**Background**

A military transport training centre wants its crews to practise take-offs, engine failures and landings in a four-engine aircraft without flying one. It needs a full flight simulator on a six-leg motion base: a closed cabin for two pilots and two instructors, with a view outside. The maker is a steel and sheet-metal works that will build ten a year. It has no composite moulding shop, and its lathe swings 350 mm.

**Goals**

- Carry 1,000 kg of crew and loose equipment.
- From mid-travel, one motion at a time: 0.9 m each way fore-and-aft and sideways, 20 degrees each way in roll and pitch, 25 degrees in yaw. Heave 1.5 m in all.
- Heave at 0.6 m/s, with short cues of 0.8 g in heave and 0.6 g in surge.
- Give a view at least 180 degrees wide. The pilots sit 1.04 m apart and must both see a distant object in the same direction.
- Hold its position if power fails.

**Constraints**

- Parked, it fits within 9 m by 7.5 m. The hall has 11.5 m clear height, also at full heave.
- It bolts to a flat concrete foundation, 8 m square and 1 m thick.
- The hall's boarding bridge meets the parked sill 3.1 m above the foundation, within 20 mm.
- Mass without crew: 20 t at most.
- Supply: 400 V three-phase, 75 kW mean over a session.
- Wherever people work at height, guard rails follow EN ISO 14122-3, with hand rails at least 1,100 mm above the floor.
- Works cost: €2.8 million each at most. Any dedicated forming tool must serve many pieces.

## Design

## What a leg has to push

I allow 13.4 t for the platform and all that it carries, plus the 1 t payload: 14.4 t, or 141 kN. The legs are 2,800 mm long when parked and stand at 43 degrees.

- Parked height: 141 / 6 / 0.685 = 34 kN a leg, with the load central.
- Mid-stroke: 141 / 6 / 0.82 = 29 kN.
- 0.8 g heave cue, from the lowest point: 34.4 × 1.8 = 62 kN.
- 0.6 g surge: about 88 kN, because the mass sits high above the joints. This is an estimate, still to be tested.

## Choices that shape the machine

| Question | Chosen | Rejected, and why |
|---|---|---|
| Power in the legs | Electric ball screws; climbing at 0.6 m/s takes 141.3 × 0.6 / 0.9 = 94 kW, for under 4 s | Hydraulic cylinders: 112 kN at 210 bar needs 5,330 mm² a leg. The same climb through valves draws about 330 kW |
| Screw lead | 32 mm | 20 mm gives 500 mm/s at 1,500 rpm, but the climb needs 530 near the top. 40 mm gives 32.5 kN lastingly, below the 34 kN at parked height |
| Motor place | In line, at the foot | Beside the tube: a shorter leg, but a belt between motor and screw |
| View | Curved mirror facing a back-lit screen | Projection straight onto a wall 3.2 m away: the pilots' sight lines differ by atan(1.04 / 3.2) = 18 degrees |
| Dome skin | Stretched aluminium gores on ribs | One moulded shell: this maker has no moulding shop |

## Six identical legs

Floor joints stand in pairs 700 mm apart, whose middles lie 2,600 mm from the centre. Upper joints are 190 mm apart, with their middles at 2,085 mm. The stroke is 1,524 mm, and an oil cushion takes the last 76 mm at each end.

A frameless motor turns the 63 mm screw directly, with no reducer. At 90 percent efficiency:

- lasting force: 2π × 230 × 0.9 / 0.032 = 40.6 kN, against 34 kN needed at parked height;
- peak force, from 633 N m: 112 kN, against 88 kN;
- speed: 1,500 × 32 / 60 = 800 mm/s.

A matched pair of 32310 tapered bearings takes the thrust. The rod is 95 mm outside and 76.2 mm inside. If the whole 4.32 m leg were only rod, it would buckle at π²EI/L² = 260 kN. The 45 mm joint pins see 112,000 / 2 / 1,506 = 37 MPa in shear at the weaker plane, which the cap bolt's core hole just reaches. Bending governs, at 56,000 × 35 / 8,946 = 219 MPa; the pin's fatigue is still to be worked out.

A spring-applied 550 N m brake behind the motor holds 2π × 550 / 0.032 = 108 kN before friction helps.

## Joints that swing far

The lower joints swing up to 47 degrees, far beyond an ordinary spherical plain bearing. Each leg end therefore has a pin crossed with a trunnion, which turns in two tapered bearings. The rod may turn in its tube, and the crossed joints take the screw's torque.

The lathe sets the housings' size. A lower block of 240 × 250 mm has a 347 mm diagonal and just swings. One block for both upper joints would be 462 mm wide, so I use two separate housings. Two 40 mm dowels in each carry the leg's side load.

## Stiff steel below, light aluminium above

Two 200 × 500 × 10 mm beams carry the deck. As a bound, I put the whole 14.4 t at 1.8 g on the middle of one beam, between its front pad and the rear cross beam, 2.99 m apart: 254 kN × 2.99 / 4 = 190 kN m, or about 116 MPa in S355.

Joists at 722 mm pitch carry a 9.53 mm aluminium deck. Cabin, dome and skirt are aluminium too, since every kilogram there loads the legs.

## Mirror, screen and dome

A metallised film is clamped round its edges and drawn by vacuum to a 3,200 mm radius, over 200 degrees. Three projectors light the acrylic screen from behind. The screen floats on rubber bushes, because it grows more than its aluminium frame.

Nine equal wall gores share one punch and nine equal cap gores another. Flush studs pull them onto the ribs, and the seams are filled and sanded.

## Pieces and processes at ten a year

| Family | Material | Process, and what it asks |
|---|---|---|
| Blocks, pots, flanges, forks | S355 | Sawn or turned, then drilled in jigs; turned ones within 350 mm swing |
| Trunnions | 42CrMo4 | Turned from bar sold at 30 HRC; no later hardening |
| Joint pins | 16MnCr5 | Turned, case hardened and ground for the needles |
| Tubes and rods | S355 | Sold honed; rods ground and chromed |
| Motor housing | 6063-T6 | Sawn from a finned extrusion, then bored |
| Platform frame | S355 hollow section | Sawn and welded; square ends |
| Deck, skirt, walls | 5052-H32 | Laser cut and folded; straight bends |
| Dome skins | 5052-H32 | Stretched over punches, then trimmed |
| Posts and rails | 6063-T6 | Sawn or bent |
| Screen | Acrylic | Vacuum formed in three panels, then cemented |

Motors, screws, bearings, brakes, encoders, cushions, seats, racks, projectors and control loaders are bought. The column loader's 400 N m gives 377 N at the wheel's pivot, 1.06 m up. The pedal loader's 240 N m gives 1,000 N at 240 mm.

## Cables that follow the platform

A leg's plugs move up to 0.64 m from their floor glands, so each cable hangs in a loop of more than 1.1 m. Three sleeved bundles and a 430 mm fabric air duct reach the rear of the platform with slack for the farthest pose.

## Building and servicing it

1. Build each leg round its screw, then fit its joints and housings.
2. Anchor the floor plates and bolt on the lower blocks.
3. Weld and deck the platform, lower it on six jacking struts, and bolt up the legs.
4. Fit cockpit, consoles and racks.
5. Build cabin and dome aside, lift them on, then close the cap.
6. Fit the top and walkway rails, the gate and the cables.

The same struts prop the platform when a leg is changed. Screwed covers reach the racks. The front hatches are screwed as well, so opening one takes longer than turning a latch.

## Check against the brief

| Target | Verdict |
|---|---|
| 1,000 kg payload | To be tested. Adding up the program's pieces puts the platform at about 13.4 t, so the payload uses up my 14.4 t and leaves nothing for growth. Weigh the first one |
| Closed cabin for two pilots and two instructors | Met: four seats, the pilots' 1.04 m apart |
| Heave 1.5 m | Met: 1.70 m between cushions |
| 0.9 m surge and sway, 20° roll and pitch, 25° yaw | Met: legs run from 2,988 to 4,154 mm; the cushions start at 2,876 and 4,248 |
| 0.6 m/s heave | Met: needs 0.53 m/s of leg at the top, has 0.80 |
| 0.8 g and 0.6 g cues | To be tested, once the torque that speeds up rotor and screw is worked out; the 112 kN leaves it out |
| 180° view, same direction for both pilots | To be tested; the mirror spans 200° |
| Hold on power failure | Missed if only the mains fail: the drives don't hold the platform but lower it to the bridge, backed by a battery. Before release, the controller must be made to stop the legs and shut their brakes instead, and lower the platform only when an instructor presses a button fed by the battery, since the monitors go dark with the mains; the battery has to be sized for that wait, and for the motors to take the load off the brakes after it. To be tested: 108 kN of brake against an estimated 84 kN in the worst pose |
| 9 × 7.5 m, 11.5 m high | Met: 8.07 × 6.74 m without the loose hose and cables, 10.06 m at full heave |
| Foundation | Plates fit: they reach 3.10 m from the centre, the slab 4 m; anchor pull to be tested |
| Bridge at 3.1 m | Met: 3.091 m, 9 mm low of 20 allowed |
| 20 t | Met by estimate: 17.5 t, or about 18 t by adding up the program's pieces |
| 400 V, 75 kW mean | To be tested over a session; the drives must be ordered for 400 V |
| Guard rails | Missed at two places. Hand rails stand 1,107 mm above their floors, but the top rail is open for 1,390 mm at the front, where only a 380 mm wall and a fan stand. Before release, hand rail and knee rail must be run across this gap too, from one front post to the other. The gate opens outward, onto the bridge, and has no closing spring; the standard wants it to open inward and close itself, so it must be rehung and sprung |
| 350 mm swing, no moulding | No moulding: met. Swing: the upper housing needs 2√(136² + 110²) = 349.8 mm, which leaves nothing for the bar's tolerance; its outer corners must be cut back before turning |
| Forming tools serve many pieces | Met for the 18 gores, with two punches. Whether the four end skins and the screen's panels can share tools is to be tested |
| €2.8 million | Not costed: bought units, and the hours for ten a year, have to be worked out. Six equal legs, shared punches and stock sections serve it |

In the worst corner of the strokes a leg bears about 84 kN at rest, twice the motor's lasting force. The platform may stay there only for seconds, or on its brakes; the controller must be made to enforce that.

The model doesn't yet have the changes required before release: it still lacks the controller's stop on the brakes, its time limit in the worst corner, the instructor's lowering button, the battery sized for the wait, the rails across the front gap, the rehung and sprung gate and the housings' cut corners.

design.py (build123d, millimetres) builds the pieces and their assembly, and ends with product, the parts list, where each made piece names the folder of its shop programs. Part 1 of 8:

FILE: design.py
"""Full flight simulator on a six-leg electric motion base, parked with all legs drawn in.

X points forward, Y to port, Z up; zero is the middle of the hexapod, on the top of its foundation.
The foundation, the boarding bridge, the barrier and the floor cabinet with the servo drives belong to the hall.
"""
import functools
import math

from build123d import *


# ---------------------------------------------------------------- stock and standard sizes
SKIN, SHEET, STOUT, ROOF_T, SOLE_T, DECK_T, RIB_T, TOP_T = 2.28, 3.04, 4.76, 6.35, 7.94, 9.53, 12.7, 15.88
SHOE_T, PLATE_T = 31.75, 38.1
BOND, SEAM, LEAD_IN = 0.1, 3, 1  # bond line, open seam between panels, chamfer on seats
PRESS, LIGHT_PRESS, BUSH_PRESS = 0.06, 0.03, 0.09  # interference of turned seats, of ground or reamed ones, and of bronze in steel
SLIP = 0.03  # play of the seat of a bearing ring on which the load stands still
DOWEL_D, DOWEL_HEAD_D, DOWEL_DEPTH = 25, 24.9, 30  # locating pins, one round and one diamond to a lower block or a block flange
DOWEL_TIGHT, DOWEL_SLIP = DOWEL_D - LIGHT_PRESS, DOWEL_D + 0.02
PITCH = {3: 0.5, 4: 0.7, 5: 0.8, 6: 1, 8: 1.25, 10: 1.5, 12: 1.75, 16: 2, 20: 2.5}  # ISO 261, coarse
CLEAR = {3: 3.4, 4: 4.5, 5: 5.5, 6: 6.6, 8: 9, 10: 11, 12: 13.5, 16: 17.5, 20: 22, 24: 26}  # ISO 273, medium
NIPPLE_D, LIFTING_THREAD, STRUT_THREAD = 10, 16, 20  # DIN 71412 grease nipples M10 x 1, DIN 580 eyebolts, jacking struts

# ---------------------------------------------------------------- hexapod
STROKE, CUSHION_TRAVEL, LEG_L = 1524, 76, 2800
SCREW_LEAD, MOTOR_TORQUE, PEAK_TORQUE, MOTOR_RPM, SCREW_EFFICIENCY = 32, 230, 633, 1500, 0.9
FLOOR_R, FLOOR_HALF, UPPER_R, UPPER_HALF = 2600, 350, 2085, 95
MOUNT_ANGLES, BLOCK_ANGLES = (0, 120, 240), (60, 180, 300)
LOWER_SPLAY = 45

# Lower and upper joints: a pin across the head of a trunnion, which turns in two tapered roller bearings
PIN_D, PIN_HEAD_D, PIN_HEAD_H, NEEDLE_D = 45, 56, 6, 55
FORK_W, FORK_B, FORK_GAP, FORK_CORNER = 136, 120, 80, 26
FOOT_ROOT, FOOT_BRIDGE, ROD_ROOT, ROD_BRIDGE = 80, 22, 135, 15  # the rod may come within 45 degrees of its trunnion
HEAD_D, HEAD_FLATS, HEAD_END = 100, 76, 50
FRONT_BORE, FRONT_D, FRONT_W, FRONT_SHOULDER, FRONT_CHAMFER = 110, 170, 38, 150, 3  # ISO 355, 32022 X
TAPER_BORE, TAPER_D, TAPER_W, TAPER_SHOULDER = 80, 125, 29, 112  # ISO 355, 32016 X, the rear one
TRUNNION_COLLAR_D, COLLAR_PROUD, NECK_RADIUS, SEAT_RADIUS, CAGE_ROOM = 130, 6, 12, 2.5, 8
TRUNNION_SEAL_W, TRUNNION_THREAD, TRUNNION_NUT_D, TRUNNION_NUT_W = 14, 75, 98, 14  # ISO 2982, size 15
LOWER_W, LOWER_H, LOWER_L, LOWER_FRONT, LOWER_RECESS = 240, 250, 220, 105, 24  # to the lathe's swing
LOWER_BOLTS = [(x, LOWER_FRONT + z) for x in (-95, 95) for z in (75, LOWER_L - 35)]
LOWER_DOWELS = [(x, LOWER_FRONT + 130) for x in (-95, 95)]
COVER_SCREWS = [(x, y) for x in (-72, 72) for y in (-72, 72)]
UPPER_W, UPPER_H, UPPER_L, UPPER_FRONT = 230, 220, 254, 180  # the block is two housings side by side
UPPER_GAP = 2  # between the two housings; each is bored and drilled from the face toward its twin, so the bar's tolerance goes to the outer side
UPPER_INNER = UPPER_HALF - UPPER_GAP / 2
UPPER_NOSE_D, UPPER_CONE, UPPER_RECESS, END_CAP_W, GREASE_Z = 186, 82, 33, 12, 130
UPPER_BOLTS = [(x, UPPER_FRONT + z) for x in (-78, 105) for z in (95, UPPER_L - 30)]
UPPER_DOWELS = [(60, UPPER_FRONT + z) for z in (80, 220)]
UPPER_DOWEL_D, UPPER_DOWEL_DEPTH = 40, 40  # ISO 8735; two fitted pins in jig-bored holes carry a housing's side load and its moment
UPPER_DOWEL_TIGHT, UPPER_DOWEL_SLIP, UPPER_DOWEL_ROOM = UPPER_DOWEL_D - LIGHT_PRESS, UPPER_DOWEL_D + 0.04, UPPER_DOWEL_DEPTH + 2
FLOOR_Z = PLATE_T + SHOE_T + LOWER_H / 2

# Floor mounts, along their radius and across it
FLOOR_PLATE = [(2280, -440), (2420, -620), (2760, -620), (3080, -320), (3080, 320), (2760, 620), (2420, 620), (2280, 440)]
ANCHORS = [(x, s * y) for x, y in ((2350, 420), (2720, 550), (2900, 400), (3020, 130)) for s in (-1, 1)]
BULKHEAD_R, BULKHEAD_L, BULKHEAD_W, BULKHEAD_H, BULKHEAD_Z = 2290, 200, 400, 110, 58
BULKHEAD_POWER, BULKHEAD_SIGNAL, POWER_GLAND_X, SIGNAL_GLAND_X = 110, 40, 120, 170
BULKHEAD_SCREWS, FLOOR_EARTH = [(60, y) for y in (-160, 160)], (80, 0)
BULKHEAD_LID_SCREWS = [(x, y) for x in (30, BULKHEAD_L - 30) for y in (15 - BULKHEAD_W / 2, BULKHEAD_W / 2 - 15)]
BEACON_R, BEACON_POST, BEACON_H = 2630, (120, 120, 4), 620

# Upper blocks, along their radius and across it
FLANGE_IN, FLANGE_OUT, FLANGE_W, FLANGE_T = 1450, 2010, 700, 100
NOSE_L, NOSE_W, NOSE_T, NOSE_MITRE = 200, 460, 70, 30
FLANGE_BOLTS = [(x, y) for x in (1500, 1650, 1810, 1960) for y in (-305, 305)]
FLANGE_DOWELS = [(1730, y) for y in (-305, 305)]
NOSE_BOLTS = [(2150, y) for y in (-80, 80)]
STRUT_SPOTS = [(1575, y) for y in (-310, 310)]  # in the flange, with room for struts of 76 diameter beside housings, hood and legs
HOOD_L, HOOD_LIP = 125, 38
HOOD_SCREWS = [(x, y) for x in (-95, -30) for y in (-255, 255)]
PAD_RIM = 20

# ---------------------------------------------------------------- leg; stations are measured from the lower pin
POT_D, POT_L, POT_BORE, POT_DEPTH, ENCODER_ROOM = 220, 123, 176, 85, (120, 28)
POT_SCREWS = [(x, y) for x in (-85, 85) for y in (-49, 49)]
MOTOR_W, MOTOR_CORNER, MOTOR_L, MOTOR_BORE, MOTOR_REGISTER = 286, 60, 306, 229.92, 232
FIN_GROOVES, FIN_GROOVE_W, FIN_GROOVE_DEPTH = (-64, -32, 0, 32, 64), 14, 10
SHIELD_T, SPIGOT_H, PILOT_H, SHIELD_SCREW_R = 29, 4, 3, 140
THRUST_D, THRUST_L, TIE_SCREW_R, THRUST_BOSS_D, THRUST_BOSS_L = 284, 125, 128, 150, 14
FLANGE_D, FLANGE_L, FLANGE_SOCKET, FLANGE_SCREW_R, FLANGE_SPIGOT_D, FLANGE_SPIGOT_L, VENT_UP = 220, 80, 30, 96, 160, 30, 25
TUBE_D, TUBE_WALL, TUBE_L, HONED_L = 150, 10, 1660, 400
SLEEVE_D, SLEEVE_L, BARREL_D, BARREL_BORE, BARREL_L = 235, 250, 215, 180, 235
GLAND_T, GLAND_NECK_D, GLAND_NECK_L, GLAND_NOSE_D, GLAND_NOSE_L, GLAND_SCREW_R = 20, 160, 15, 112, 70, 98.5
GLAND_SEAT, GLAND_SEAT_L, GROUND_FIT = 181, 8, 0.04
SENSOR_UP, SENSOR_D, SENSOR_REACH, BREATHER_UP, BREATHER_D = 89, 12, 40, 40, 16
GREASE_STROKE = 150  # run out so far, the leg shows its nut's nipple behind the tube's plug
POT_Z = FOOT_ROOT + FOOT_BRIDGE
SHIELD_Z = POT_Z + POT_L
MOTOR_Z = SHIELD_Z + SHIELD_T
THRUST_Z = MOTOR_Z + MOTOR_L
FLANGE_Z = THRUST_Z + THRUST_L
TUBE_Z = FLANGE_Z + FLANGE_L - FLANGE_SOCKET
SLEEVE_Z = 2070
BARREL_Z = SLEEVE_Z + SLEEVE_L
GLAND_Z = BARREL_Z + BARREL_L
TUBE_BORE = TUBE_D - 2 * TUBE_WALL

# Inside the leg
# The housing is shrunk on. The stator is ordered 0.3 over its bore, so that it is still gripped when 70 K warmer; it is drawn 0.08 over
STATOR_D, STATOR_BORE, STACK_L, WINDING_L, ROTOR_D = 230, 160, 236, 26, 158
STATOR_PIN, STATOR_PIN_R, STATOR_PIN_ANGLES = (10, 50), 110.5, (45, 225)  # ISO 2338
STACK_Z = MOTOR_Z + 36
HUB_D, HUB_BORE, HUB_RIM, HUB_SEAT_L, HUB_HOLLOW, HUB_KEY = 130, 45, 5, 124, 90, (14, 9, 100)  # DIN 6885 key
HUB_L, HUB_Z = STACK_L + 2 * HUB_RIM, STACK_Z - HUB_RIM
HUB_SEAT_Z = HUB_Z + HUB_L - HUB_SEAT_L
HUB_THREAD, HUB_NUT_D, HUB_NUT_W = 40, 58, 11  # ISO 2982, size 8
THRUST_BORE, THRUST_SEAT, THRUST_W, THRUST_SHOULDER = 50, 110, 84.5, 96  # ISO 355, two 32310
THRUST_NUT_D, THRUST_NUT_W = 70, 13  # ISO 2982, size 10
BEARING_Z, SEAL_SLEEVE_L = THRUST_Z + SPIGOT_H, 14
CUP_TOP, THRUST_NUT_Z = BEARING_Z + THRUST_W, BEARING_Z - SEAL_SLEEVE_L - THRUST_NUT_W
TAIL_BORE, TAIL_D, TAIL_W, TAIL_PRESS = 35, 72, 17, 0.016  # ISO 15, 6207, on a k5 seat; sealed, and its outer ring floats on a disc spring
TAIL_FLOAT, TAIL_SPRING, TAIL_SPRING_H = 1, (50.5, 71.5, 0.7), 1.2  # the spring's bore, outside and thickness
TAIL_WEB_D, TAIL_SEAL_D, TAIL_SEAL_W = 44, 62, 7  # DIN 3760; a second barrier between the bearing's grease and the dry brake
TAIL_Z = MOTOR_Z + SPIGOT_H - TAIL_W
BRAKE_D, BRAKE_L, BRAKE_BORE, BRAKE_SCREW_R, BRAKE_KEY = 170, 70, 35, 74, (10, 8, 63)  # two DIN 6885 keys
BRAKE_Z = SHIELD_Z - PILOT_H - BRAKE_L
BRAKE_HUB, BRAKE_HUB_Z, BRAKE_DISC_D, BRAKE_DISC_T, BRAKE_DISCS = 50, (4, 68), 130, 5, (38, 48, 58)
ENCODER_D, ENCODER_L, ENCODER_BORE, ENCODER_SCREW_R = 58, 34, 12, 35
COLLAR_D, SHAFT_SEAL_D, SHAFT_SEAL_W = 60, 80, 8  # DIN 3760
UPPER_SEAL_Z, LOWER_SEAL_Z = CUP_TOP + 2, BEARING_Z - 5 - SHAFT_SEAL_W
SCREW_D, NUT_D, NUT_L, NUT_FLANGE_T, NUT_SCREW_R = 63, 105, 125, 20, 58.3
PISTON_D, PISTON_L, PISTON_SOCKET, BAND_UP, BAND_W, BAND_T = 129, 158, 20, 10, 40, 1.5
CUSHION_D, CUSHION_BORE, CUSHION_PLUNGER, CUSHION_SEAT_L, LOWER_CUSHION_L = 126, 66, (92, 104), 25, 113.5
CUSHION_Z = UPPER_SEAL_Z + SHAFT_SEAL_W + 8
NUT_Z = CUSHION_Z + LOWER_CUSHION_L
PARK_SWITCH_Z, GREASE_PLUG_Z = NUT_Z + CUSHION_TRAVEL, NUT_Z + NUT_FLANGE_T / 2 + GREASE_STROKE
PISTON_Z = NUT_Z + NUT_FLANGE_T
ROD_D, ROD_BORE, ROD_STOCK_D, ROD_SOCKET, CROSS_PIN_D = 95, 76.2, 95.25, 50, 20  # honed tube of 3.75 x 3 inch
ROD_Z = PISTON_Z + PISTON_L - PISTON_SOCKET
ROD_L = LEG_L - ROD_ROOT - ROD_BRIDGE - ROD_Z
TIP_BORE, TIP_D, TIP_W = 35, 62, 14  # ISO 15, 6007
TIP_L, TIP_NECK_D, TIP_NECK_L, TIP_CAP_D = 30, 42, 8, 44
TIP_VENT_D, TIP_VENT_R, TIP_VENT_COUNT = 3.5, 34.5, 8  # they join the rooms under and over the bush; a breather in the fork opens both to the air
TIP_Z = ROD_Z + STROKE + 6
TIP_END = TIP_Z + TIP_NECK_L + TIP_W
BUSH_D, BUSH_L, WIPER_D, WIPER_W = 102, 90, 110, 10
GLAND_GROOVE, BUSH_GROOVE, BUSH_HOLE_D = (106, 10), (97.5, 8), 4  # diameter and width of the grease grooves round the bush and in it
UPPER_CUSHION_D, UPPER_CUSHION_L, UPPER_PLUNGER = 174, 131, (116, 121)
UPPER_CUSHION_Z = GLAND_Z - SPIGOT_H - UPPER_CUSHION_L

# Terminal box under the motor
BOX_Z, BOX_L, BOX_W, BOX_H, BOX_LIP = 480, 260, 160, 112, 24
BOX_SCREWS, BOX_EARTH = [(x, y) for x in (34, 66) for y in (-48, 48)], (32, 0)
LID_SCREWS = [(x, y) for x in (15, BOX_L - 15) for y in (-50, 50)]
LEAD_HOLE_X, LEAD_HOLE_D = 58, 24
POWER_HOLE, POWER_GLAND, SIGNAL_HOLE, GROMMET_HOLE = 50, 40, 20, 16  # EN 60423: M50, M40 and M20 entries
POWER_CABLE_D, SIGNAL_CABLE_D = 26, 12
LOOP_AT, POWER_LOOP_R, SIGNAL_LOOP_R = (2190, 550), 140, 190  # the loose loops of a leg's cables, along the mount's radius and across it
POWER_PLUG, SIGNAL_PLUG, CLINCH_HOLE = (70, 100), (28, 50), 6.4
POWER_AT, SIGNAL_AT, GROMMET_AT = (-32, 55), (40, 72), (40, 26)
BOARD_L, BOARD_W, BOARD_T, BOARD_X, STANDOFF_L = 90, 70, 1.6, 175, 10
LEG_TERMINALS = {"J1": (-44, -16), "J2": (-44, 19), "J3": (-44, 3), "J4": (44, 12), "J5": (44, -12)}  # the middle of each block's mouth
INTERLOCK_TERMINALS = {"J1": (-27, 34), "J2": (-9, 34), "J3": (8, 34), "J4": (25, 34), "J5": (9, -34), "J6": (-9, -34), "J7": (26, -34), "J8": (44, 12), "J9": (-26, -34), "J10": (44, -8)}
BOARD_HOLES = [(x, y) for x in (-40, 40) for y in (-30, 30)]


def about_z(point, angle):
    return Vector(point).rotate(Axis.Z, angle)


def circle_of(radius, count, start=0):
    return [tuple(about_z((radius, 0, 0), start + 360 * k / count))[:2] for k in range(count)]


def feet(dx, dy):
    return [(x, y) for x in (-dx, dx) for y in (-dy, dy)]


def shifted(spots, *places):
    return [(px + x, py + y) for px, py in places for x, y in spots]


def both_sides(spots):
    return [(x, side * y) for x, y in spots for side in (1, -1)]


LEG_PLAN = (about_z((UPPER_R, -UPPER_HALF, 0), 60) - Vector(FLOOR_R, FLOOR_HALF, 0)).length
UPPER_Z = FLOOR_Z + math.sqrt(LEG_L**2 - LEG_PLAN**2)

# ---------------------------------------------------------------- platform frame: sections as width, height, wall
MAIN, JOIST, EDGE, STRINGER = (200, 500, 10), (120, 220, 6), (150, 100, 6), (80, 80, 6)
PAD_Z = UPPER_Z + UPPER_H / 2 + FLANGE_T
BELLY_Z = PAD_Z + PLATE_T
JOIST_Z = BELLY_Z + MAIN[1]
FRAME_TOP = JOIST_Z + JOIST[1]
DECK_Z = FRAME_TOP + DECK_T
MAIN_Y, MAIN_REAR, MAIN_L = 1750, -2790, 6000
CROSS_X = (-1950, 900, 3110)
JOIST_PITCH, JOIST_COUNT = 722, 8
BEARERS, STRINGER_Y, STRINGER_REAR = (MAIN_Y, -MAIN_Y, 600, -600), 850, -3000

# ---------------------------------------------------------------- skirt, belly and deck
HALF_W, BAND_H, BELLY_HALF, SKIRT_LIP = 2650, 120, 1920, 60
NOSE_X, NOSE_HALF, NOSE_LEAN, SHOULDER_X = 3770, 1900, 70, 2720
HIP_X, TAIL_X, TAIL_HALF, BELLY_REAR, TAIL_PANEL_HALF = -2820, -3450, 2050, -3100, 450
SIDE_PANELS = (750, 550, 550, 950, 750, 550, 750, 550)
HATCH_W, HATCH_COUNT, HATCH_GAP, LATCH_UP, LATCH = 704, 5, 8, 105, (60, 80)
TOE_BOARD, TRIM_END = (-70, 145), 1230  # below and above the deck
TRAY_X, TRAY_DEPTH, TRAY_SLOPE, TRAY_LIP = (300, 2500), 175, 70, 45
BELLY_SIDE_SEAMS, BELLY_MIDDLE_SEAMS = (-800, 1500), (-1750, -725)
BELLY_SCREW_X = (-2700, -2150, -1200, -650, 150, 1420, 1600, 2300, 2900)
MIDDLE_SCREW_X = (-2900, -2150, -1650, -850, -600, 200, 450, 1200, 1600, 2350, 2600, 2900)
SEAM_JOISTS, DECK_SCREW_X, DECK_SCREW_Y, END_SCREW_Y = (0, 2, 4, 6, 7), 30, (100, 800, 1640, 2420), (100, 800, 1500)  # the deck's seams lie on these joists
LOCK_BESIDE, LOCK_HOLE, PLUG_HOLE = 110, 19, 22
T_HANDLES = [(x, y) for x in (70, 880) for y in (-690, 690)]
BELLY_VENT_D, NOSE_VENT_D = 22, 11
NOSE_VENTS = both_sides([(2760, 125), (2900, 125), *[(2640, y + step) for y in (440, 920) for step in (-35, 0, 35)]])
BELLY_SLOT_AT, BELLY_SLOT_L, TRAY_SLOT_X, TRAY_SLOT_L = (2650, 1720), 630, (150, 850), 100
BELLY_VENTS = [*[(2280 + 180 * k, 1610) for k in range(4)], *[(2460 + 180 * k, 1440) for k in range(2)], *[(2860, 1030 + 135 * k) for k in range(4)], *[(-1780, 950 + 145 * k) for k in range(4)]]
COVER_LAP, TAIL_HATCH, TAIL_HATCH_AT = 30, (500, 400), (-1150, -350)
HOSE_AT, HOSE_D, SPIGOT_D, SPIGOT_L, CUFF_L, CUFF_FLARE, CUFF_WALL = (-2880, -280), 430, 290, 200, 150, 90, 5
OUTLET_L, OUTLET_W, OUTLET_H, BUNDLE_D, BUNDLE_PITCH = 400, 800, 380, 60, 110
STUB_L, STUB_Y, STUB_SCREW_X = 385, (-330, 0, 330), (-340, -60)  # the boarding sill lies on three stubs of the frame
BUNDLE_GLAND, BUNDLE_DOWN, CABLE_HOLE = 75, 150, 125  # EN 60423: M75 entries
NOSE_SILL_X, NOSE_SCREW_X = 3640, 3660
JOIST_X = [TAIL_X + JOIST_PITCH * (k + 1.5) for k in range(JOIST_COUNT)]
DECK_SEAMS = [TAIL_X, *[JOIST_X[k] for k in SEAM_JOISTS], NOSE_X]
INSIDE_W = HALF_W - SKIN
SIDE_SEAMS = [HIP_X + sum(SIDE_PANELS[:k]) for k in range(len(SIDE_PANELS) + 1)]

# The skirt comes off for shipping and service: its band is screwed to the frame, through the boards that lie on it, and its lips to the belly
BAND_SCREW_DOWN, PANEL_SCREW_IN, LIP_SCREW_IN = DECK_T + EDGE[1] / 2, 130, 35
SHOULDER_BAND_X, SHOULDER_LIP_X, TAIL_SCREW_Y, PAD_UNDER_LIP = (2605, 2660), (2710, 3350), (165, 600, 1150, 1700), (660, 1200)
PANEL_SCREW_X = [x for rear, front in zip(SIDE_SEAMS, SIDE_SEAMS[1:]) for x in (rear + PANEL_SCREW_IN, front - PANEL_SCREW_IN)]
BAND_SCREWS, TAIL_SCREWS = ([(along, -BAND_SCREW_DOWN) for along in places] for places in ((*PANEL_SCREW_X, *SHOULDER_BAND_X), TAIL_SCREW_Y))
LIP_SCREWS = ([(x, BELLY_HALF - LIP_SCREW_IN) for x in (*PANEL_SCREW_X, *SHOULDER_LIP_X) if not PAD_UNDER_LIP[0] < x < PAD_UNDER_LIP[1]]
              + [(BELLY_REAR + LIP_SCREW_IN, y) for y in TAIL_SCREW_Y])


def along_corner(start, end, count, pitch, inset):
    """Spots inside a cut corner of the deck, evenly about its middle."""
    middle, run = (Vector(start) + Vector(end)) / 2, (Vector(end) - Vector(start)).normalized()
    return [tuple(middle + run * pitch * (k - (count - 1) / 2) + about_z(run, 90) * inset)[:2] for k in range(count)]


NOSE_CORNER_SCREWS = along_corner((NOSE_X, NOSE_HALF), (SHOULDER_X, HALF_W), 4, 360, LIP_SCREW_IN)
TAIL_CORNER_SCREWS, TAIL_BOARD_SCREWS = (along_corner((HIP_X, HALF_W), (TAIL_X, TAIL_HALF), 2, 450, inset) for inset in (LIP_SCREW_IN, 0))

# ---------------------------------------------------------------- cabin and projector house
POST, ROOF_BEAM = (80, 80, 4), (80, 160, 4)
CABIN_REAR, CABIN_MIDDLE, BACK_X, EAVE_Z, EAVE_L, EAVE_H = -2380, -1075, 90, 5510, 190, 170
ROOF_KERB = 130  # the roof lies so far below the top of the eaves, which are its toe boards
DOOR_HALF, DOOR_H, DOOR_LAP, DOOR_T, DOOR_OPEN, REAR_SEAM_Y = 400, 2000, 25, 35, 95, 1550
LOCK, LOCK_UP, LOCK_AFT = (60, 30, 200), 1700, 20
MANHOLE_X, MANHOLE, MANHOLE_LAP, SLOT_W = -1430, (540, 600), 30, 10
PASSAGE_HALF, PASSAGE_H, BACK_SEAM_Y, WING_Y = 600, 1900, 1900, 1200
SOLE_L, SOLE_SCREWS = 150, [(60, 0), (95, 0)]
RACK_COVER, RACK_COVER_UP, WALL_PLUGS = (620, 1710), 1000, [(2615, 70), (2615, 425), (2550, 70)]
LAMP_Y = (1050, -1050, 0)  # two emergency lamps and a smoke detector
HOUSE_REAR, HOOD_TOP, HOOD_END, HOOD_RADIUS = -1060, 6920, -1805, 2000
FAN_SPOTS, FAN_W, FAN_H, FAN_HOLE = [(-420, -620), (-420, 620), (800, 0)], 460, 240, 300
BACK_FACE = BACK_X - STOUT
BEAM_X = (CABIN_REAR + SKIN + POST[0] / 2, CABIN_MIDDLE, BACK_FACE - BOND - POST[0] / 2)
ROOF_Z = EAVE_Z - ROOF_KERB
ROOF_UNDER = ROOF_Z - ROOF_T
BEAM_Z = ROOF_UNDER - ROOF_BEAM[1]
POST_Y = INSIDE_W - POST[0] / 2
# The walls are screwed to the posts, and twice as closely to the door's jambs, where the same screws hold its hinge
JAMB_SCREW_UP, POST_SCREW_ASIDE = range(170, 2100, 190), 20
WALL_SCREW_UP, JAMB_SCREW_Y = JAMB_SCREW_UP[::2], DOOR_HALF + POST[0] / 2 + POST_SCREW_ASIDE
*HINGE_SCREWS, JAMB_TOP_SCREW = [(JAMB_SCREW_Y, DECK_Z + z) for z in JAMB_SCREW_UP]
REAR_WALL_SCREWS = [JAMB_TOP_SCREW, *[(y, DECK_Z + z) for y in (REAR_SEAM_Y - POST_SCREW_ASIDE, REAR_SEAM_Y + POST_SCREW_ASIDE, POST_Y) for z in WALL_SCREW_UP]]
SIDE_WALL_SCREWS = [(x, DECK_Z + z) for x in (BEAM_X[0], BEAM_X[1] - POST_SCREW_ASIDE, BEAM_X[1] + POST_SCREW_ASIDE, BEAM_X[2]) for z in WALL_SCREW_UP]
FASCIA_SCREW_UP = 15
FASCIA_SCREWS = [(x, EAVE_Z - EAVE_H + FASCIA_SCREW_UP) for x in range(-2200, 0, 420)]
RIVET_D, RIVET_HEAD, RIVET_PITCH, RIVET_IN = 5, (8.75, 3), 200, 25  # DIN 660, along the hinged edge of door and gate

# ---------------------------------------------------------------- dome: a zone of a sphere, and a cap on it
DOME_X, DOME_Z, DOME_R, DOME_FOOT, DOME_CREASE, DOME_TOP, TOP_R, CREASE_R = 850, 5700, 3370, 3300, 6110, 7400, 1420, 120
GORE_ANGLE, GORE_COUNT, GORE_GAP = 58 / 3, 9, 0.01
RIB_DEPTH, SILL_INNER, RING_INNER, COLLAR_R, RIM_W = 110, 2040, 3120, 2345, 90  # ribs and rings
RIB_FLANGE_W, STUD_ACROSS, STUD_END, STUD_SLOT = 80, 23, 120, (24, 12)  # the slots let a rib stray by 3, and let a skin come on in one straight move
STUD_D, STUD_L, STUD_NUT, STUD_WASHER, WALL_STUDS, CAP_STUDS = 6, 18, (10, 8), (24, 2), 5, 4  # flush self-clinching studs, so many along each edge of a skin
SILL_COUNT, RING_COUNT, ROOF_SEAMS = 4, 5, (400, 1400)
CLEAT_L, CLEAT_W, CLEAT_SCREW, WALL_CLEATS, CAP_CLEATS = 60, 60, 35, (-42, -28, -12, 3), (47, 57, 67)  # they tie the dome's ends to its rear wall
MIRROR_R, MIRROR_HALF_ANGLE, FILM_T, HEM_W = 3200, 100, 2, 48
CLAMP_W, CLAMP_IN, CLAMP_SLOT, CLAMP_GAP = 40, 27, (14, CLEAR[6]), 0.2  # the bars that clamp the film: each slides 3.5 either way in its slots, to set the mirror's edge
CLAMP_COUNT, SILL_THREADS, RING_THREADS, END_CLAMP_LATITUDES = 11, 6, 7, range(-46, 4, 7)
SCREEN_R, SCREEN_Z, SCREEN_H, SCREEN_T, SCREEN_HALF, SCREEN_BACK = 1800, 5800, 1300, 6, 1150, 330
SCREEN_SEAM, SCREEN_FIX_LATITUDE, SCREEN_FIX_AZIMUTHS = 0.2, 19.6, range(-96, 97, 16)
SCREEN_BUSH_D, SCREEN_BUSH_LIP, SCREEN_PLAY = 20, (1.5, 3), 3  # the acrylic floats on rubber bushes between its rings, and grows 2 at its ends in 15 K
SCREEN_RING_R, SCREEN_RING_ANGLE, STILE_AZIMUTH, HANGER_AZIMUTHS = (1600, 1720), 105, 103.5, (-76, -24, 24, 76)  # the screen's frame
STILE_X, STILE_Y, TIE_Z = about_z((sum(SCREEN_RING_R) / 2, 0, 0), STILE_AZIMUTH) + (DOME_X, 0, EAVE_Z + 40)  # a tie from each stile to the rear wall keeps the frame from swaying
PROJECTOR_R, PROJECTOR_ANGLES = 700, (-65, 0, 65)
CREASE_RADIUS = math.sqrt(DOME_R**2 - (DOME_CREASE - DOME_Z) ** 2)
CAP_Z = (DOME_CREASE + DOME_TOP) / 2 - (CREASE_RADIUS**2 - TOP_R**2) / (2 * (DOME_TOP - DOME_CREASE))
CAP_R = math.hypot(TOP_R, DOME_TOP - CAP_Z)
BLEND_Z = (DOME_Z + CAP_Z) / 2 + ((CAP_R - CREASE_R) ** 2 - (DOME_R - CREASE_R) ** 2) / (2 * (DOME_Z - CAP_Z))
FOOT_LATITUDE = math.degrees(math.asin((DOME_FOOT - DOME_Z) / DOME_R))
SEAM_LATITUDE = math.degrees(math.asin((BLEND_Z - DOME_Z) / (DOME_R - CREASE_R)))
CAP_LATITUDES = math.degrees(math.asin((BLEND_Z - CAP_Z) / (CAP_R - CREASE_R))), math.degrees(math.asin((DOME_TOP - 1 - CAP_Z) / CAP_R))
RING_Z = DOME_Z + DOME_R * math.sin(math.radians(SEAM_LATITUDE)) - RIB_T
GORE_AZIMUTHS = [GORE_ANGLE * (k - (GORE_COUNT - 1) / 2) for k in range(GORE_COUNT)]
RIB_AZIMUTHS = [GORE_ANGLE * (k - GORE_COUNT / 2) for k in range(GORE_COUNT + 1)]
SHELF_Z = SCREEN_Z + SCREEN_H / 2 + BOND
HOUSE_POST_Y = TOP_R - SKIN - BOND - POST[0] / 2
SHELF_RAIL_L = 2 * HOUSE_POST_Y - POST[0]
HOUSE_POST_X = (HOUSE_REAR + SKIN + BOND + POST[0] / 2, BEAM_X[2])
SHELF_RIB_Z, SHELF_RIB_Y, SHELF_RIB_X = SHELF_Z + DECK_T - ROOF_BEAM[1], 640, (430, 660)  # the middle rib and the outer ones end here
SHELF_RAIL_Z, RIB_REAR = SHELF_RIB_Z - ROOF_BEAM[1], HOUSE_POST_X[0] - POST[0] / 2
SPLICE, SPLICE_SCREWS = (120, 2300), [(ROOF_SEAMS[0] + 30, 500 * k) for k in range(-2, 3)]
# Inside its rails the top deck is sunk as a well, whose walls are its toe boards. Its rear half is welded into the house, and its front half into the dome
WELL_DEPTH, WELL_X, WELL_CORNER, WELL_BEND = 380, (-945, 1065), 10, 20
TOP_Z, WELL_OUTSIDE = DOME_TOP + TOP_T, SHELF_RAIL_L / 2 - BOND
WELL_Z, WELL_HALF = TOP_Z - WELL_DEPTH, WELL_OUTSIDE - DECK_T
WELL_UNDER = WELL_Z - DECK_T

# ---------------------------------------------------------------- rails: the post's height, and the heights of the two rails
RAIL_D, RAIL_WALL, RAIL_HOLE, RAIL_BEND, RAIL_POST = 33.7, 3.2, 34, 250, (50, 50, 5)
# EN ISO 14122-3: each hand rail stands 1100 or more above its floor. The posts of the top rail stand on the rim of the well.
ROOF_RAIL = WALK_RAIL = (1130, 600, 1090)
TOP_RAIL = (750, 270, 710)
ROOF_RAIL_X, RAIL_Y, ROOF_POST_X, ROOF_POST_Y = BEAM_X[0], 2600, (-1600, -800), (-1740, -870, 0, 870, 1740)
TOP_RAIL_X, TOP_RAIL_Y, TOP_POST_X, TOP_POST_Y, TOP_GAP_Y, BRACE_RUN = (-995, 1110), 1385, (10, 140, 780), (-460, 460), 720, 500
WALK_RAIL_X, WALK_CORNER, WALK_POST_X, WALK_POST_Y, GATE_Y = -3405, (-2800, 2024), -2660, (1200, 1780), 480
RAIL_FOOT, RAIL_SOCKET, RAIL_FOOT_PITCH = (120, 76, 10), (62, 100), 90
GATE_W, GATE_H, GATE_UP, GATE_OPEN, GATE_SCREW_UP = 940, 950, 160, 90, (260, 850, 950)
BOLT_THROW, KEEPER, GATE_CABLE_AT, LADDER_AT = 20, (40, 50, 130), (-3260, 470), (-3180, 1000)

# ---------------------------------------------------------------- flight deck and equipment
# Each pilot sits in a quarter of an octagon, behind a windscreen of his own, with his eyes at x = 870 and 1250 above the deck
COCKPIT_X, COCKPIT = 1140, ((730, 0), (730, 900), (450, 1640), (200, 1950))  # the octagon's middle, and its half width at heights above the deck
WINDOW_POST, PANE_T, SERVICE_COVER, SERVICE_AT = 50, 6, (550, 650), (665, 475)
HOOP_X, FORMER_DEPTH, FORMER_FOOT, FORMER_LAP = (180, 900), 100, 125, 200  # two hoops round the shell: at its open end, and over the roof's units, just behind the side windows
STRAP_HALF, STRAP_SHORT = 40, 15  # the straps behind its upright seams
PILOT_Y, PILOT_X, INSTRUCTOR_X = 520, 940, -600
PANEL_X, PANEL_HALF, PANEL_Z, PANEL_DEPTH, STAND_L = 1730, 830, (560, 900), 100, 170  # 45 clear of a column at its forward stop
DISPLAY_Y, DISPLAY, DISPLAY_DEPTH = (-710, -330, 330, 710), (200, 250), 80  # each pilot sees one on either side of his column
PEDESTAL_X, PEDESTAL_HALF, PEDESTAL_H, CONSOLE_SPLAY = (1150, 1540), 150, 470, 15
END_INSET, END_HOLE_D, END_HOLE_UP = 10, 60, 300  # the end plates of pedestal and desks
COLUMN, COLUMN_X, COLUMN_L, COLUMN_TAIL, COLUMN_SWING = (80, 50), 1405, 1170, 55, 12  # the wheel stays 190 above the seat's cushion over its whole travel
COLUMN_PIN, COLUMN_PIN_IN, COLUMN_PINS = (10, 50), 12, [(0, -28), (0, 28)]  # ISO 2338; they carry the pitch loader's torque, and are reamed with its flange
COLUMN_SLOT, STOP_LUG_R, STOP_LUG_H, STOP_LUG_ANGLE = (190, 80), 45, 20, 40
BOOT_FLANGE, BOOT_WALL, BOOT_PLEAT, BOOT_PLEATS, BOOT_H = (230, 120), 2, 40, 5, 160
PEDAL_X, PEDAL_ARM, PEDAL_SWING, PEDAL_LOADER = 1670, 240, 24, (160, 130)
BIG_LOADER, SMALL_LOADER, OUTPUT_H, LOADER_PITCH, YOKE_T = (180, 300), (130, 110), 15, (30, 14), 19.05
QUADRANT_X, QUADRANT_L, STOP_X, OVERHEAD_X, HUD_X, COMBINER, COMBINER_AT = 1375, 320, 1182, 930, 870, (8, 240, 220), (325, 570)
LEVER_Y, LEVER_UP, LEVER_SHAFT, LEVER_HUB, LEVER_SWING = (-90, -30, 30, 90), 45, 12, 40, 30  # the four power levers
LEVER_T, LEVER_W, LEVER_L, LEVER_KNOB = 12, 20, 170, (36, 50)
RACK_X, RACK_Y, RACK = -1880, (1200, 2000), (760, 600, 1900)
DESK_X, DESK_Y, DESK = -400, 1340, (700, 500, 740)
PUMP_AT, FOOT_T, DECK_EARTH = (800, 1650), 8, (-1440, 1500)
CHASSIS_Y, CHASSIS_UP, SPACER_L = (-1250, -600, 600, 1250), 250, 10
CONTACTOR_Y, CONTACTOR, PAIR = 925, (75, 120), [(-90, 0), (90, 0)]  # half its length and its height; the two screws of a small unit
AIR_UNIT_X, AIR_UNIT_H, AIR_OUTLETS, AIR_OUTLET_D = (-3060, -2100), 280, [(-2190, 250), (-2190, 650)], 160
DUCT_D, DUCT_SPIGOTS, COCKPIT_VENT = 80, [(-2190, 80), (-2190, 450)], (1770, 250)  # to the pilots' feet, and to the loaders' drives


# ================================================================ features that many pieces share
UP, DOWN = (Align.CENTER, Align.CENTER, Align.MIN), (Align.CENTER, Align.CENTER, Align.MAX)


def over(z):
    return Plane.XY.offset(z)


def under(z):
    """A face that looks down. Its Y runs against the piece's."""
    return Plane((0, 0, z), (1, 0, 0), (0, 0, -1))


def facing(origin, normal, x_dir=(0, 0, 1)):
    return Plane(origin, x_dir, normal)


class Round(float):
    """A fillet's radius, in a square inside corner of a turned profile."""


def corners(profile):
    """A turned profile of (diameter, z) or (diameter, z, chamfer or fillet) as points (radius, z)."""
    points, out = [Vector(p[0] / 2, p[1]) for p in profile], []
    for k, (p, given) in enumerate(zip(points, profile)):
        neighbours = points[k - 1], points[(k + 1) % len(points)]
        out += [p + (q - p).normalized() * given[2] for q in neighbours] if len(given) > 2 else [p]
    return [(p.X, p.Y) for p in out]


def turned(profile, mode=Mode.ADD):
    fillets = [p for p in profile if isinstance(p[-1], Round)]
    with BuildSketch(Plane.XZ, mode=Mode.PRIVATE) as half:
        Polygon(*corners([p[:2] if p in fillets else p for p in profile]), align=None)
        for d, z, radius in fillets:
            fillet(half.vertices().sort_by_distance((d / 2, z))[0], radius)
    revolve(half.sketch, Axis.Z, mode=mode)


def ring(bore, outside, length, chamfer_by=0):
    edge = (chamfer_by,) if chamfer_by else ()
    return [(bore, 0, *edge), (outside, 0, *edge), (outside, length, *edge), (bore, length, *edge)]


def slab(outline, thickness, plane=Plane.XY, corner=0, mode=Mode.ADD):
    with BuildSketch(plane, mode=Mode.PRIVATE) as face:
        Polygon(*outline, align=None)
        if corner:
            fillet(face.vertices(), corner)
    extrude(face.sketch, thickness, dir=plane.z_dir, mode=mode)


def rectangle(x0, x1, y0, y1):
    return [(x0, y0), (x1, y0), (x1, y1), (x0, y1)]


def drill(plane, spots, diameter, depth):
    with Locations(*[plane.location * Pos(*spot) for spot in spots]):
        Cylinder(diameter / 2, depth, align=DOWN, mode=Mode.SUBTRACT)


def tap(plane, spots, thread, depth):
    """Blind threads, with the core hole three pitches deeper."""
    drill(plane, spots, thread, depth)
    drill(plane, spots, round(thread - PITCH[thread] + 0.01, 1), depth + 3 * PITCH[thread])


def ream(plane, spots, diameter):
    """Blind holes for the dowels."""
    drill(plane, spots, diameter, DOWEL_DEPTH + 2)


def grease_way(plane, length):
    """A nipple's thread, and its core hole on to the room that it feeds."""
    drill(plane, [(0, 0)], NIPPLE_D, 10)
    drill(plane, [(0, 0)], NIPPLE_D - 1, length)


def box_section(size, length):
    """EN 10219 hollow section along X from the origin, its underside on z = 0."""
    width, height, wall = size
    with BuildSketch(Plane.YZ, mode=Mode.PRIVATE) as section:
        with Locations((0, height / 2)):
            RectangleRounded(width, height, 2 * wall)
            RectangleRounded(width - 2 * wall, height - 2 * wall, wall, mode=Mode.SUBTRACT)
    extrude(section.sketch, length)


def clipped(polygon, point, normal):
    """What lies of a flat polygon on the side that the normal points to."""
    polygon, out = [Vector(p) for p in polygon], []
    heights = [(p - Vector(point)).dot(Vector(normal)) for p in polygon]
    for p, q, a, b in zip(polygon, polygon[1:] + polygon[:1], heights, heights[1:] + heights[:1]):
        if a > -1e-6:
            out.append(p)
        if a * b < 0 and min(abs(a), abs(b)) > 1e-6:
            out.append(p + (q - p) * (a / (a - b)))
    return out


def normal_of(polygon):
    return sum(((b - polygon[0]).cross(c - polygon[0]) for b, c in zip(polygon[1:], polygon[2:])), Vector()).normalized()


def bend_radius(thickness):
    return math.ceil(1.3 * thickness)


def folded(facets, thickness, radius=None):
    """Sheet metal. Each facet is a convex polygon of the outside, anticlockwise as seen from there; a later one is folded from the first that it has an edge in common with."""
    facets, radius = [[Vector(p) for p in f] for f in facets], radius or bend_radius(thickness)
    normals, flats, folds = [normal_of(f) for f in facets], list(facets), []
    for k in range(1, len(facets)):
        for j in range(k):
            shared = [p for p in facets[k] if abs((p - facets[j][0]).dot(normals[j])) < 1e-3]
            if len(shared) == 2:
                break
        way = (shared[1] - shared[0]).normalized()
        inward = [n.cross(way) * math.copysign(1, n.cross(way).dot(sum(f, Vector()) / len(f) - shared[0])) for f, n in ((facets[i], normals[i]) for i in (j, k))]
        angle = normals[j].get_angle(normals[k])
        reach = radius + thickness if inward[1].dot(normals[j]) < 0 else -radius
        starts = [shared[0] + v * abs(reach) * math.tan(math.radians(angle / 2)) for v in inward]
        for i, start, v in zip((j, k), starts, inward):
            flats[i] = clipped(flats[i], start, v)
        folds.append((j, k, way, inward, starts, angle, reach))
    for flat, normal in zip(flats, normals):
        extrude(Face(Wire.make_polygon(flat)), thickness, dir=-normal)
    for j, k, way, inward, starts, angle, reach in folds:
        spans = [[(p - start).dot(way) for p in flats[i] if abs((p - start).dot(v)) < 1e-3] for i, start, v in zip((j, k), starts, inward)]
        a, b = starts[0] + way * max(map(min, spans)), starts[0] + way * min(map(max, spans))
        edge = Face(Wire.make_polygon([a, b, b - normals[j] * thickness, a - normals[j] * thickness]))
        revolve(edge, Axis(a - normals[j] * reach, normals[j].cross(normals[k])), angle)


def along_x(section, x0, x1):
    """The facets of a section of (y, z) points; the outside lies to the left of its way."""
    return [[(x0, *p), (x1, *p), (x1, *q), (x0, *q)] for p, q in zip(section, section[1:])]


def along_y(section, y0, y1):
    """The facets of a section of (x, z) points; the outside lies to the left of its way."""
    return [[(p[0], y1, p[1]), (p[0], y0, p[1]), (q[0], y0, q[1]), (q[0], y1, q[1])] for p, q in zip(section, section[1:])]


def centred(size, *places):
    return shifted(rectangle(-size[0] / 2, size[0] / 2, -size[1] / 2, size[1] / 2), *(places or [(0, 0)]))


def cover_screws(size):
    """In the corners, and half way up a tall cover."""
    x, y = ((length - COVER_LAP) / 2 for length in size)
    return feet(x, y) + [(-x, 0), (x, 0)] * (size[1] > 1000)


def opening(plane, size, wall):
    """What a screwed cover lies over, with the holes for its clinch nuts."""
    slab(centred([length - 2 * COVER_LAP for length in size]), wall, plane.offset(-wall), 30, Mode.SUBTRACT)
    drill(plane, cover_screws(size), CLINCH_HOLE, wall)


def make_cover(size):
    with BuildPart() as cover:
        slab(centred(size), SKIN, corner=10)
        drill(over(SKIN), cover_screws(size), CLEAR[5], SKIN)
    return cover.part


def mirrored(part):
    with BuildPart() as other:
        add(mirror(part, Plane.XZ, mode=Mode.PRIVATE))
    return other.part


# ================================================================ standard parts
KEY_SIZE = {3: 2.5, 4: 3, 5: 4, 6: 5, 8: 6, 10: 8, 12: 10, 16: 14, 20: 17}
HEAD_SIZE = {3: 5.5, 4: 7, 5: 8.5, 6: 10, 8: 13, 10: 16, 12: 18, 16: 24, 20: 30}
HEXAGON = {12: (18, 7.5), 20: (30, 12.5)}
BUTTON = {4: (7.6, 2.2, 2.5), 5: (9.5, 2.75, 3), 6: (10.5, 3.3, 4), 8: (14, 4.4, 5), 10: (17.5, 5.5, 6)}


def hexagon(across, z0, z1):
    return dict(outline=circle_of(across / math.sqrt(3), 6), thickness=z1 - z0, plane=over(z0))


@functools.cache
def make_cap_screw(d, length):
    with BuildPart() as screw:
        turned([(0, -length), (d, -length), (d, 0), (HEAD_SIZE[d], 0), (HEAD_SIZE[d], d), (0, d)])
        slab(**hexagon(KEY_SIZE[d], 0.45 * d, d), mode=Mode.SUBTRACT)
    return screw.part


@functools.cache
def make_button_screw(d, length):
    head, high, key = BUTTON[d]
    with BuildPart() as screw:
        turned([(0, -length), (d, -length), (d, 0), (head, 0), (0.9 * head, 0.4 * high), (0.55 * head, high), (0, high)])
        slab(**hexagon(key, 0.4 * high, high), mode=Mode.SUBTRACT)
    return screw.part


@functools.cache
def make_hex_bolt(d, length):
    across, high = HEXAGON[d]
    with BuildPart() as bolt:
        Cylinder(d / 2, length, align=DOWN)
        slab(**hexagon(across, 0, high))
    return bolt.part


@functools.cache
def make_ring(bore, outside, length, chamfer_by=0):
    """A seal, a washer, a bush or one ring of a bearing."""
    with BuildPart() as part:
        turned(ring(bore, outside, length, chamfer_by))
    return part.part


def bearing_rings(bore, outside, width, chamfer_by=0):
    middle = (bore + outside) / 2
    return make_ring(bore, middle - 0.1, width, chamfer_by), make_ring(middle, outside, width, chamfer_by)


def floating_bearing_rings(bore, outside, width):
    """Only the row of balls holds the outer ring; the row is drawn as a rib on the inner ring."""
    middle, ball = (bore + outside) / 2, (outside - bore) / 4
    rings = []
    for piece, play, mode in zip(bearing_rings(bore, outside, width), (0, 0.1), (Mode.ADD, Mode.SUBTRACT)):
        with BuildPart() as race:
            add(piece)
            turned([(d, (width - ball - play) / 2 + z) for d, z in rectangle(middle - ball, middle + ball + play, 0, ball + play)], mode)
        rings.append(race.part)
    return rings


def make_lock_nut(thread, outside, width):
    with BuildPart() as nut:
        turned(ring(thread, outside, width))
        with PolarLocations(outside / 2, 4):
            Box(6, 7, width, align=UP, mode=Mode.SUBTRACT)
    return nut.part


def make_key(width, height, length):
    with BuildPart() as key:
        with BuildSketch(Plane.YZ):
            SlotOverall(length, width, rotation=90)
        extrude(amount=height)
    return key.part

@functools.cache
def make_dowel(d, length):
    with BuildPart() as dowel:
        turned([(0, 0), (d, 0, 0.1 * d), (d, length, 0.1 * d), (0, length)])
    return dowel.part


def make_locating_pin(diamond=False):
    """Its shank lies below z = 0. A diamond head bears along X only."""
    r, nose = DOWEL_HEAD_D / 2, DOWEL_DEPTH - 12
    with BuildPart() as pin:
        turned([(0, 0), (DOWEL_HEAD_D, 0), (DOWEL_HEAD_D, nose), (DOWEL_HEAD_D - 8, DOWEL_DEPTH), (0, DOWEL_DEPTH)])
        if diamond:
            slab([(r + 4, 0), (0, r - 2), (-r - 4, 0), (0, 2 - r)], DOWEL_DEPTH, mode=Mode.INTERSECT)
        turned([(0, -DOWEL_DEPTH), (DOWEL_D, -DOWEL_DEPTH, 2), (DOWEL_D, 0), (0, 0)])
    return pin.part


def make_grease_nipple():
    with BuildPart() as nipple:
        turned([(0, -5.5), (NIPPLE_D, -5.5), (NIPPLE_D, 0), (5, 0), (5, 6), (6.5, 7), (6.5, 10, 1.5), (0, 10)])
        slab(**hexagon(11, 0, 3))
    return nipple.part


def make_cable_gland(thread, cable, length):
    with BuildPart() as gland:
        slab(**hexagon(thread + 2 * math.ceil(thread / 15), 0, 0.7 * length))
        turned([(0, -16), (thread, -16), (thread, length, 0.1 * length), (0, length)])
        drill(over(length), [(0, 0)], cable + 1, length + 16)
    return gland.part


def make_connector(thread, body, length):
    """A keyed panel socket with its plug in it; the thread points to -z."""
    with BuildPart() as connector:
        turned([(0, -16), (thread, -16), (thread, 0), (body, 0), (body, 0.6 * length), (0.8 * body, 0.65 * length), (0.7 * body, length), (0, length)])
    return connector.part


def make_panel_nut(thread):
    with BuildPart() as nut:
        slab(**hexagon(thread + 6, 0, 5))
        drill(over(5), [(0, 0)], thread, 5)
    return nut.part


def make_clinch_nut():
    with BuildPart() as nut:
        turned([(5, -0.9), (CLINCH_HOLE, -0.9), (CLINCH_HOLE, 0), (8.7, 0), (8.7, 2), (5, 2)])
    return nut.part


def make_grommet(hole, bore, wall):
    with BuildPart() as grommet:
        turned([(bore, -wall - 1.5), (hole + 2, -wall - 1.5), (hole + 2, -wall), (hole, -wall), (hole, 0), (hole + 6, 0), (hole + 4, 3), (bore, 3)])
    return grommet.part


def make_push_in(hole, wall, head):
    """A cover plug or a key lock, whose shank ends flush with the sheet."""
    with BuildPart() as plug:
        turned([(0, -wall), (hole, -wall), (hole, 0), (head, 0), (head, 3, 1), (0, 3)])
    return plug.part


def make_t_handle():
    with BuildPart() as handle:
        turned([(0, 0), (40, 0), (40, 4), (18, 8), (18, 40), (0, 40)])
        slab(centred((70, 18)), 14, over(36), 6)
        drill(under(0), [(0, 0)], 6, 12)
    return handle.part


# ================================================================ joints
def trunnion_profile(front, rear_bearing):
    """The leg's load stands still on the cones, so both slide on, as in a wheel hub. The nut clamps the rear one on a shim, ground to give the preload; the shim is not drawn"""
    neck, collar, tail = front - COLLAR_PROUD, front + TRUNNION_SEAL_W, rear_bearing + TAPER_W - 1
    return [(0, -HEAD_END), (HEAD_D, -HEAD_END, 10), (HEAD_D, neck, Round(NECK_RADIUS)), (TRUNNION_COLLAR_D, neck, LEAD_IN), (TRUNNION_COLLAR_D, collar, LEAD_IN),
            (FRONT_BORE - SLIP, collar, Round(SEAT_RADIUS)), (FRONT_BORE - SLIP, collar + FRONT_W), (TAPER_BORE + 10, rear_bearing), (TAPER_BORE - SLIP, rear_bearing),
            (TAPER_BORE - SLIP, tail - 5, LEAD_IN), (TRUNNION_THREAD - 3, tail - 5), (TRUNNION_THREAD - 3, tail), (TRUNNION_THREAD, tail), (TRUNNION_THREAD, tail + 19, 1.5), (0, tail + 19)]


LOWER_REAR_BEARING = LOWER_FRONT + LOWER_L - LOWER_RECESS - TAPER_W
UPPER_REAR_BEARING = UPPER_FRONT + UPPER_L - UPPER_RECESS - TAPER_W
NEEDLE_SEAT, FRONT_CUP_SEAT, CUP_SEAT = NEEDLE_D - PRESS, FRONT_D - PRESS, TAPER_D - PRESS
FLAT_SHORT = 30  # the flats end this far before the housing, clear of the neck's fillet
HEAD_GREASE = under(-HEAD_END)
LOWER_GREASE, UPPER_GREASE = facing((0, LOWER_H / 2, LOWER_FRONT + GREASE_Z), (0, 1, 0)), facing((UPPER_W - UPPER_INNER, 0, UPPER_FRONT + GREASE_Z), (1, 0, 0))


def make_trunnion(front, rear_bearing):
    with BuildPart() as trunnion:
        turned(trunnion_profile(front, rear_bearing))
        with Locations(*[(0, side * (HEAD_FLATS + HEAD_D) / 2, front - FLAT_SHORT) for side in (-1, 1)]):
            Box(HEAD_D, HEAD_D, front + HEAD_END, align=DOWN, mode=Mode.SUBTRACT)
        drill(facing((0, HEAD_FLATS / 2, 0), (0, 1, 0)), [(0, 0)], NEEDLE_SEAT, HEAD_FLATS)
        with Locations(Pos(0, HEAD_FLATS / 2, 0) * Rot(-90, 0, 0)):
            Cone(NEEDLE_SEAT / 2, NEEDLE_SEAT / 2 + LEAD_IN, LEAD_IN, align=DOWN, mode=Mode.SUBTRACT)
        grease_way(HEAD_GREASE, HEAD_END)
    return trunnion.part


def make_lower_trunnion():
    return make_trunnion(LOWER_FRONT, LOWER_REAR_BEARING)


def make_upper_trunnion():
    return make_trunnion(UPPER_FRONT, UPPER_REAR_BEARING)


def housing_bore(front, length, rear_bearing):
    """From the rear face to the front one: two bearing seats with a shoulder between them."""
    shoulder = front + TRUNNION_SEAL_W + FRONT_W
    return [(CUP_SEAT, front + length, LEAD_IN), (CUP_SEAT, rear_bearing), (TAPER_SHOULDER, rear_bearing), (TAPER_SHOULDER, shoulder + CAGE_ROOM), (FRONT_SHOULDER, shoulder + CAGE_ROOM),
            (FRONT_SHOULDER, shoulder), (FRONT_CUP_SEAT, shoulder), (FRONT_CUP_SEAT, front, LEAD_IN)]


SWING_D = 350
LOWER_BLOCK = [(SWING_D, LOWER_FRONT), (SWING_D, LOWER_FRONT + LOWER_L), *housing_bore(LOWER_FRONT, LOWER_L, LOWER_REAR_BEARING)]
UPPER_HOUSING = [(UPPER_NOSE_D, UPPER_FRONT), (SWING_D, UPPER_FRONT + UPPER_CONE), (SWING_D, UPPER_FRONT + UPPER_L), *housing_bore(UPPER_FRONT, UPPER_L, UPPER_REAR_BEARING)]


def make_lower_block():
    """Z is the trunnion's axis, from the pin; Y is up."""
    with BuildPart() as block:
        slab(rectangle(-LOWER_W / 2, LOWER_W / 2, -LOWER_H / 2, LOWER_H / 2), LOWER_L, over(LOWER_FRONT))
        turned(LOWER_BLOCK, Mode.INTERSECT)
        drill(facing((0, LOWER_H / 2, 0), (0, 1, 0)), [(z, x) for x, z in LOWER_BOLTS], CLEAR[20], LOWER_H)
        ream(facing((0, -LOWER_H / 2, 0), (0, -1, 0)), [(z, x) for x, z in LOWER_DOWELS], DOWEL_SLIP)
        tap(over(LOWER_FRONT + LOWER_L), COVER_SCREWS, 8, 18)
        grease_way(LOWER_GREASE, LOWER_H / 2)
    return block.part


def make_block_cover():
    with BuildPart() as cover:
        slab(rectangle(-100, 100, -110, 110), STOUT, corner=15)
        drill(over(STOUT), COVER_SCREWS, CLEAR[8], STOUT)
    return cover.part


def make_block_shoe():
    """X is the trunnion's axis, from the pin."""
    with BuildPart() as shoe:
        slab(rectangle(LOWER_FRONT, LOWER_FRONT + LOWER_L, -LOWER_W / 2, LOWER_W / 2), SHOE_T, corner=10)
        drill(over(SHOE_T), [(z, x) for x, z in LOWER_BOLTS], 20, SHOE_T)
        drill(over(SHOE_T), [(z, x) for x, z in LOWER_DOWELS], DOWEL_TIGHT, SHOE_T)
    return shoe.part


def make_upper_housing():
    """Z is the trunnion's axis, from the pin; -X is the side toward its twin."""
    with BuildPart() as housing:
        slab(rectangle(-UPPER_INNER, UPPER_W - UPPER_INNER, -UPPER_H / 2, UPPER_H / 2), UPPER_L, over(UPPER_FRONT))
        turned(UPPER_HOUSING, Mode.INTERSECT)
        drill(facing((0, UPPER_H / 2, 0), (0, 1, 0)), [(z, x) for x, z in UPPER_BOLTS], CLEAR[16], UPPER_H)
        for side in (1, -1):  # its twin is the same piece turned over
            drill(facing((0, side * UPPER_H / 2, 0), (0, side, 0)), [(z, side * x) for x, z in UPPER_DOWELS], UPPER_DOWEL_TIGHT, UPPER_DOWEL_DEPTH)
        grease_way(UPPER_GREASE, UPPER_W - UPPER_INNER)
    return housing.part
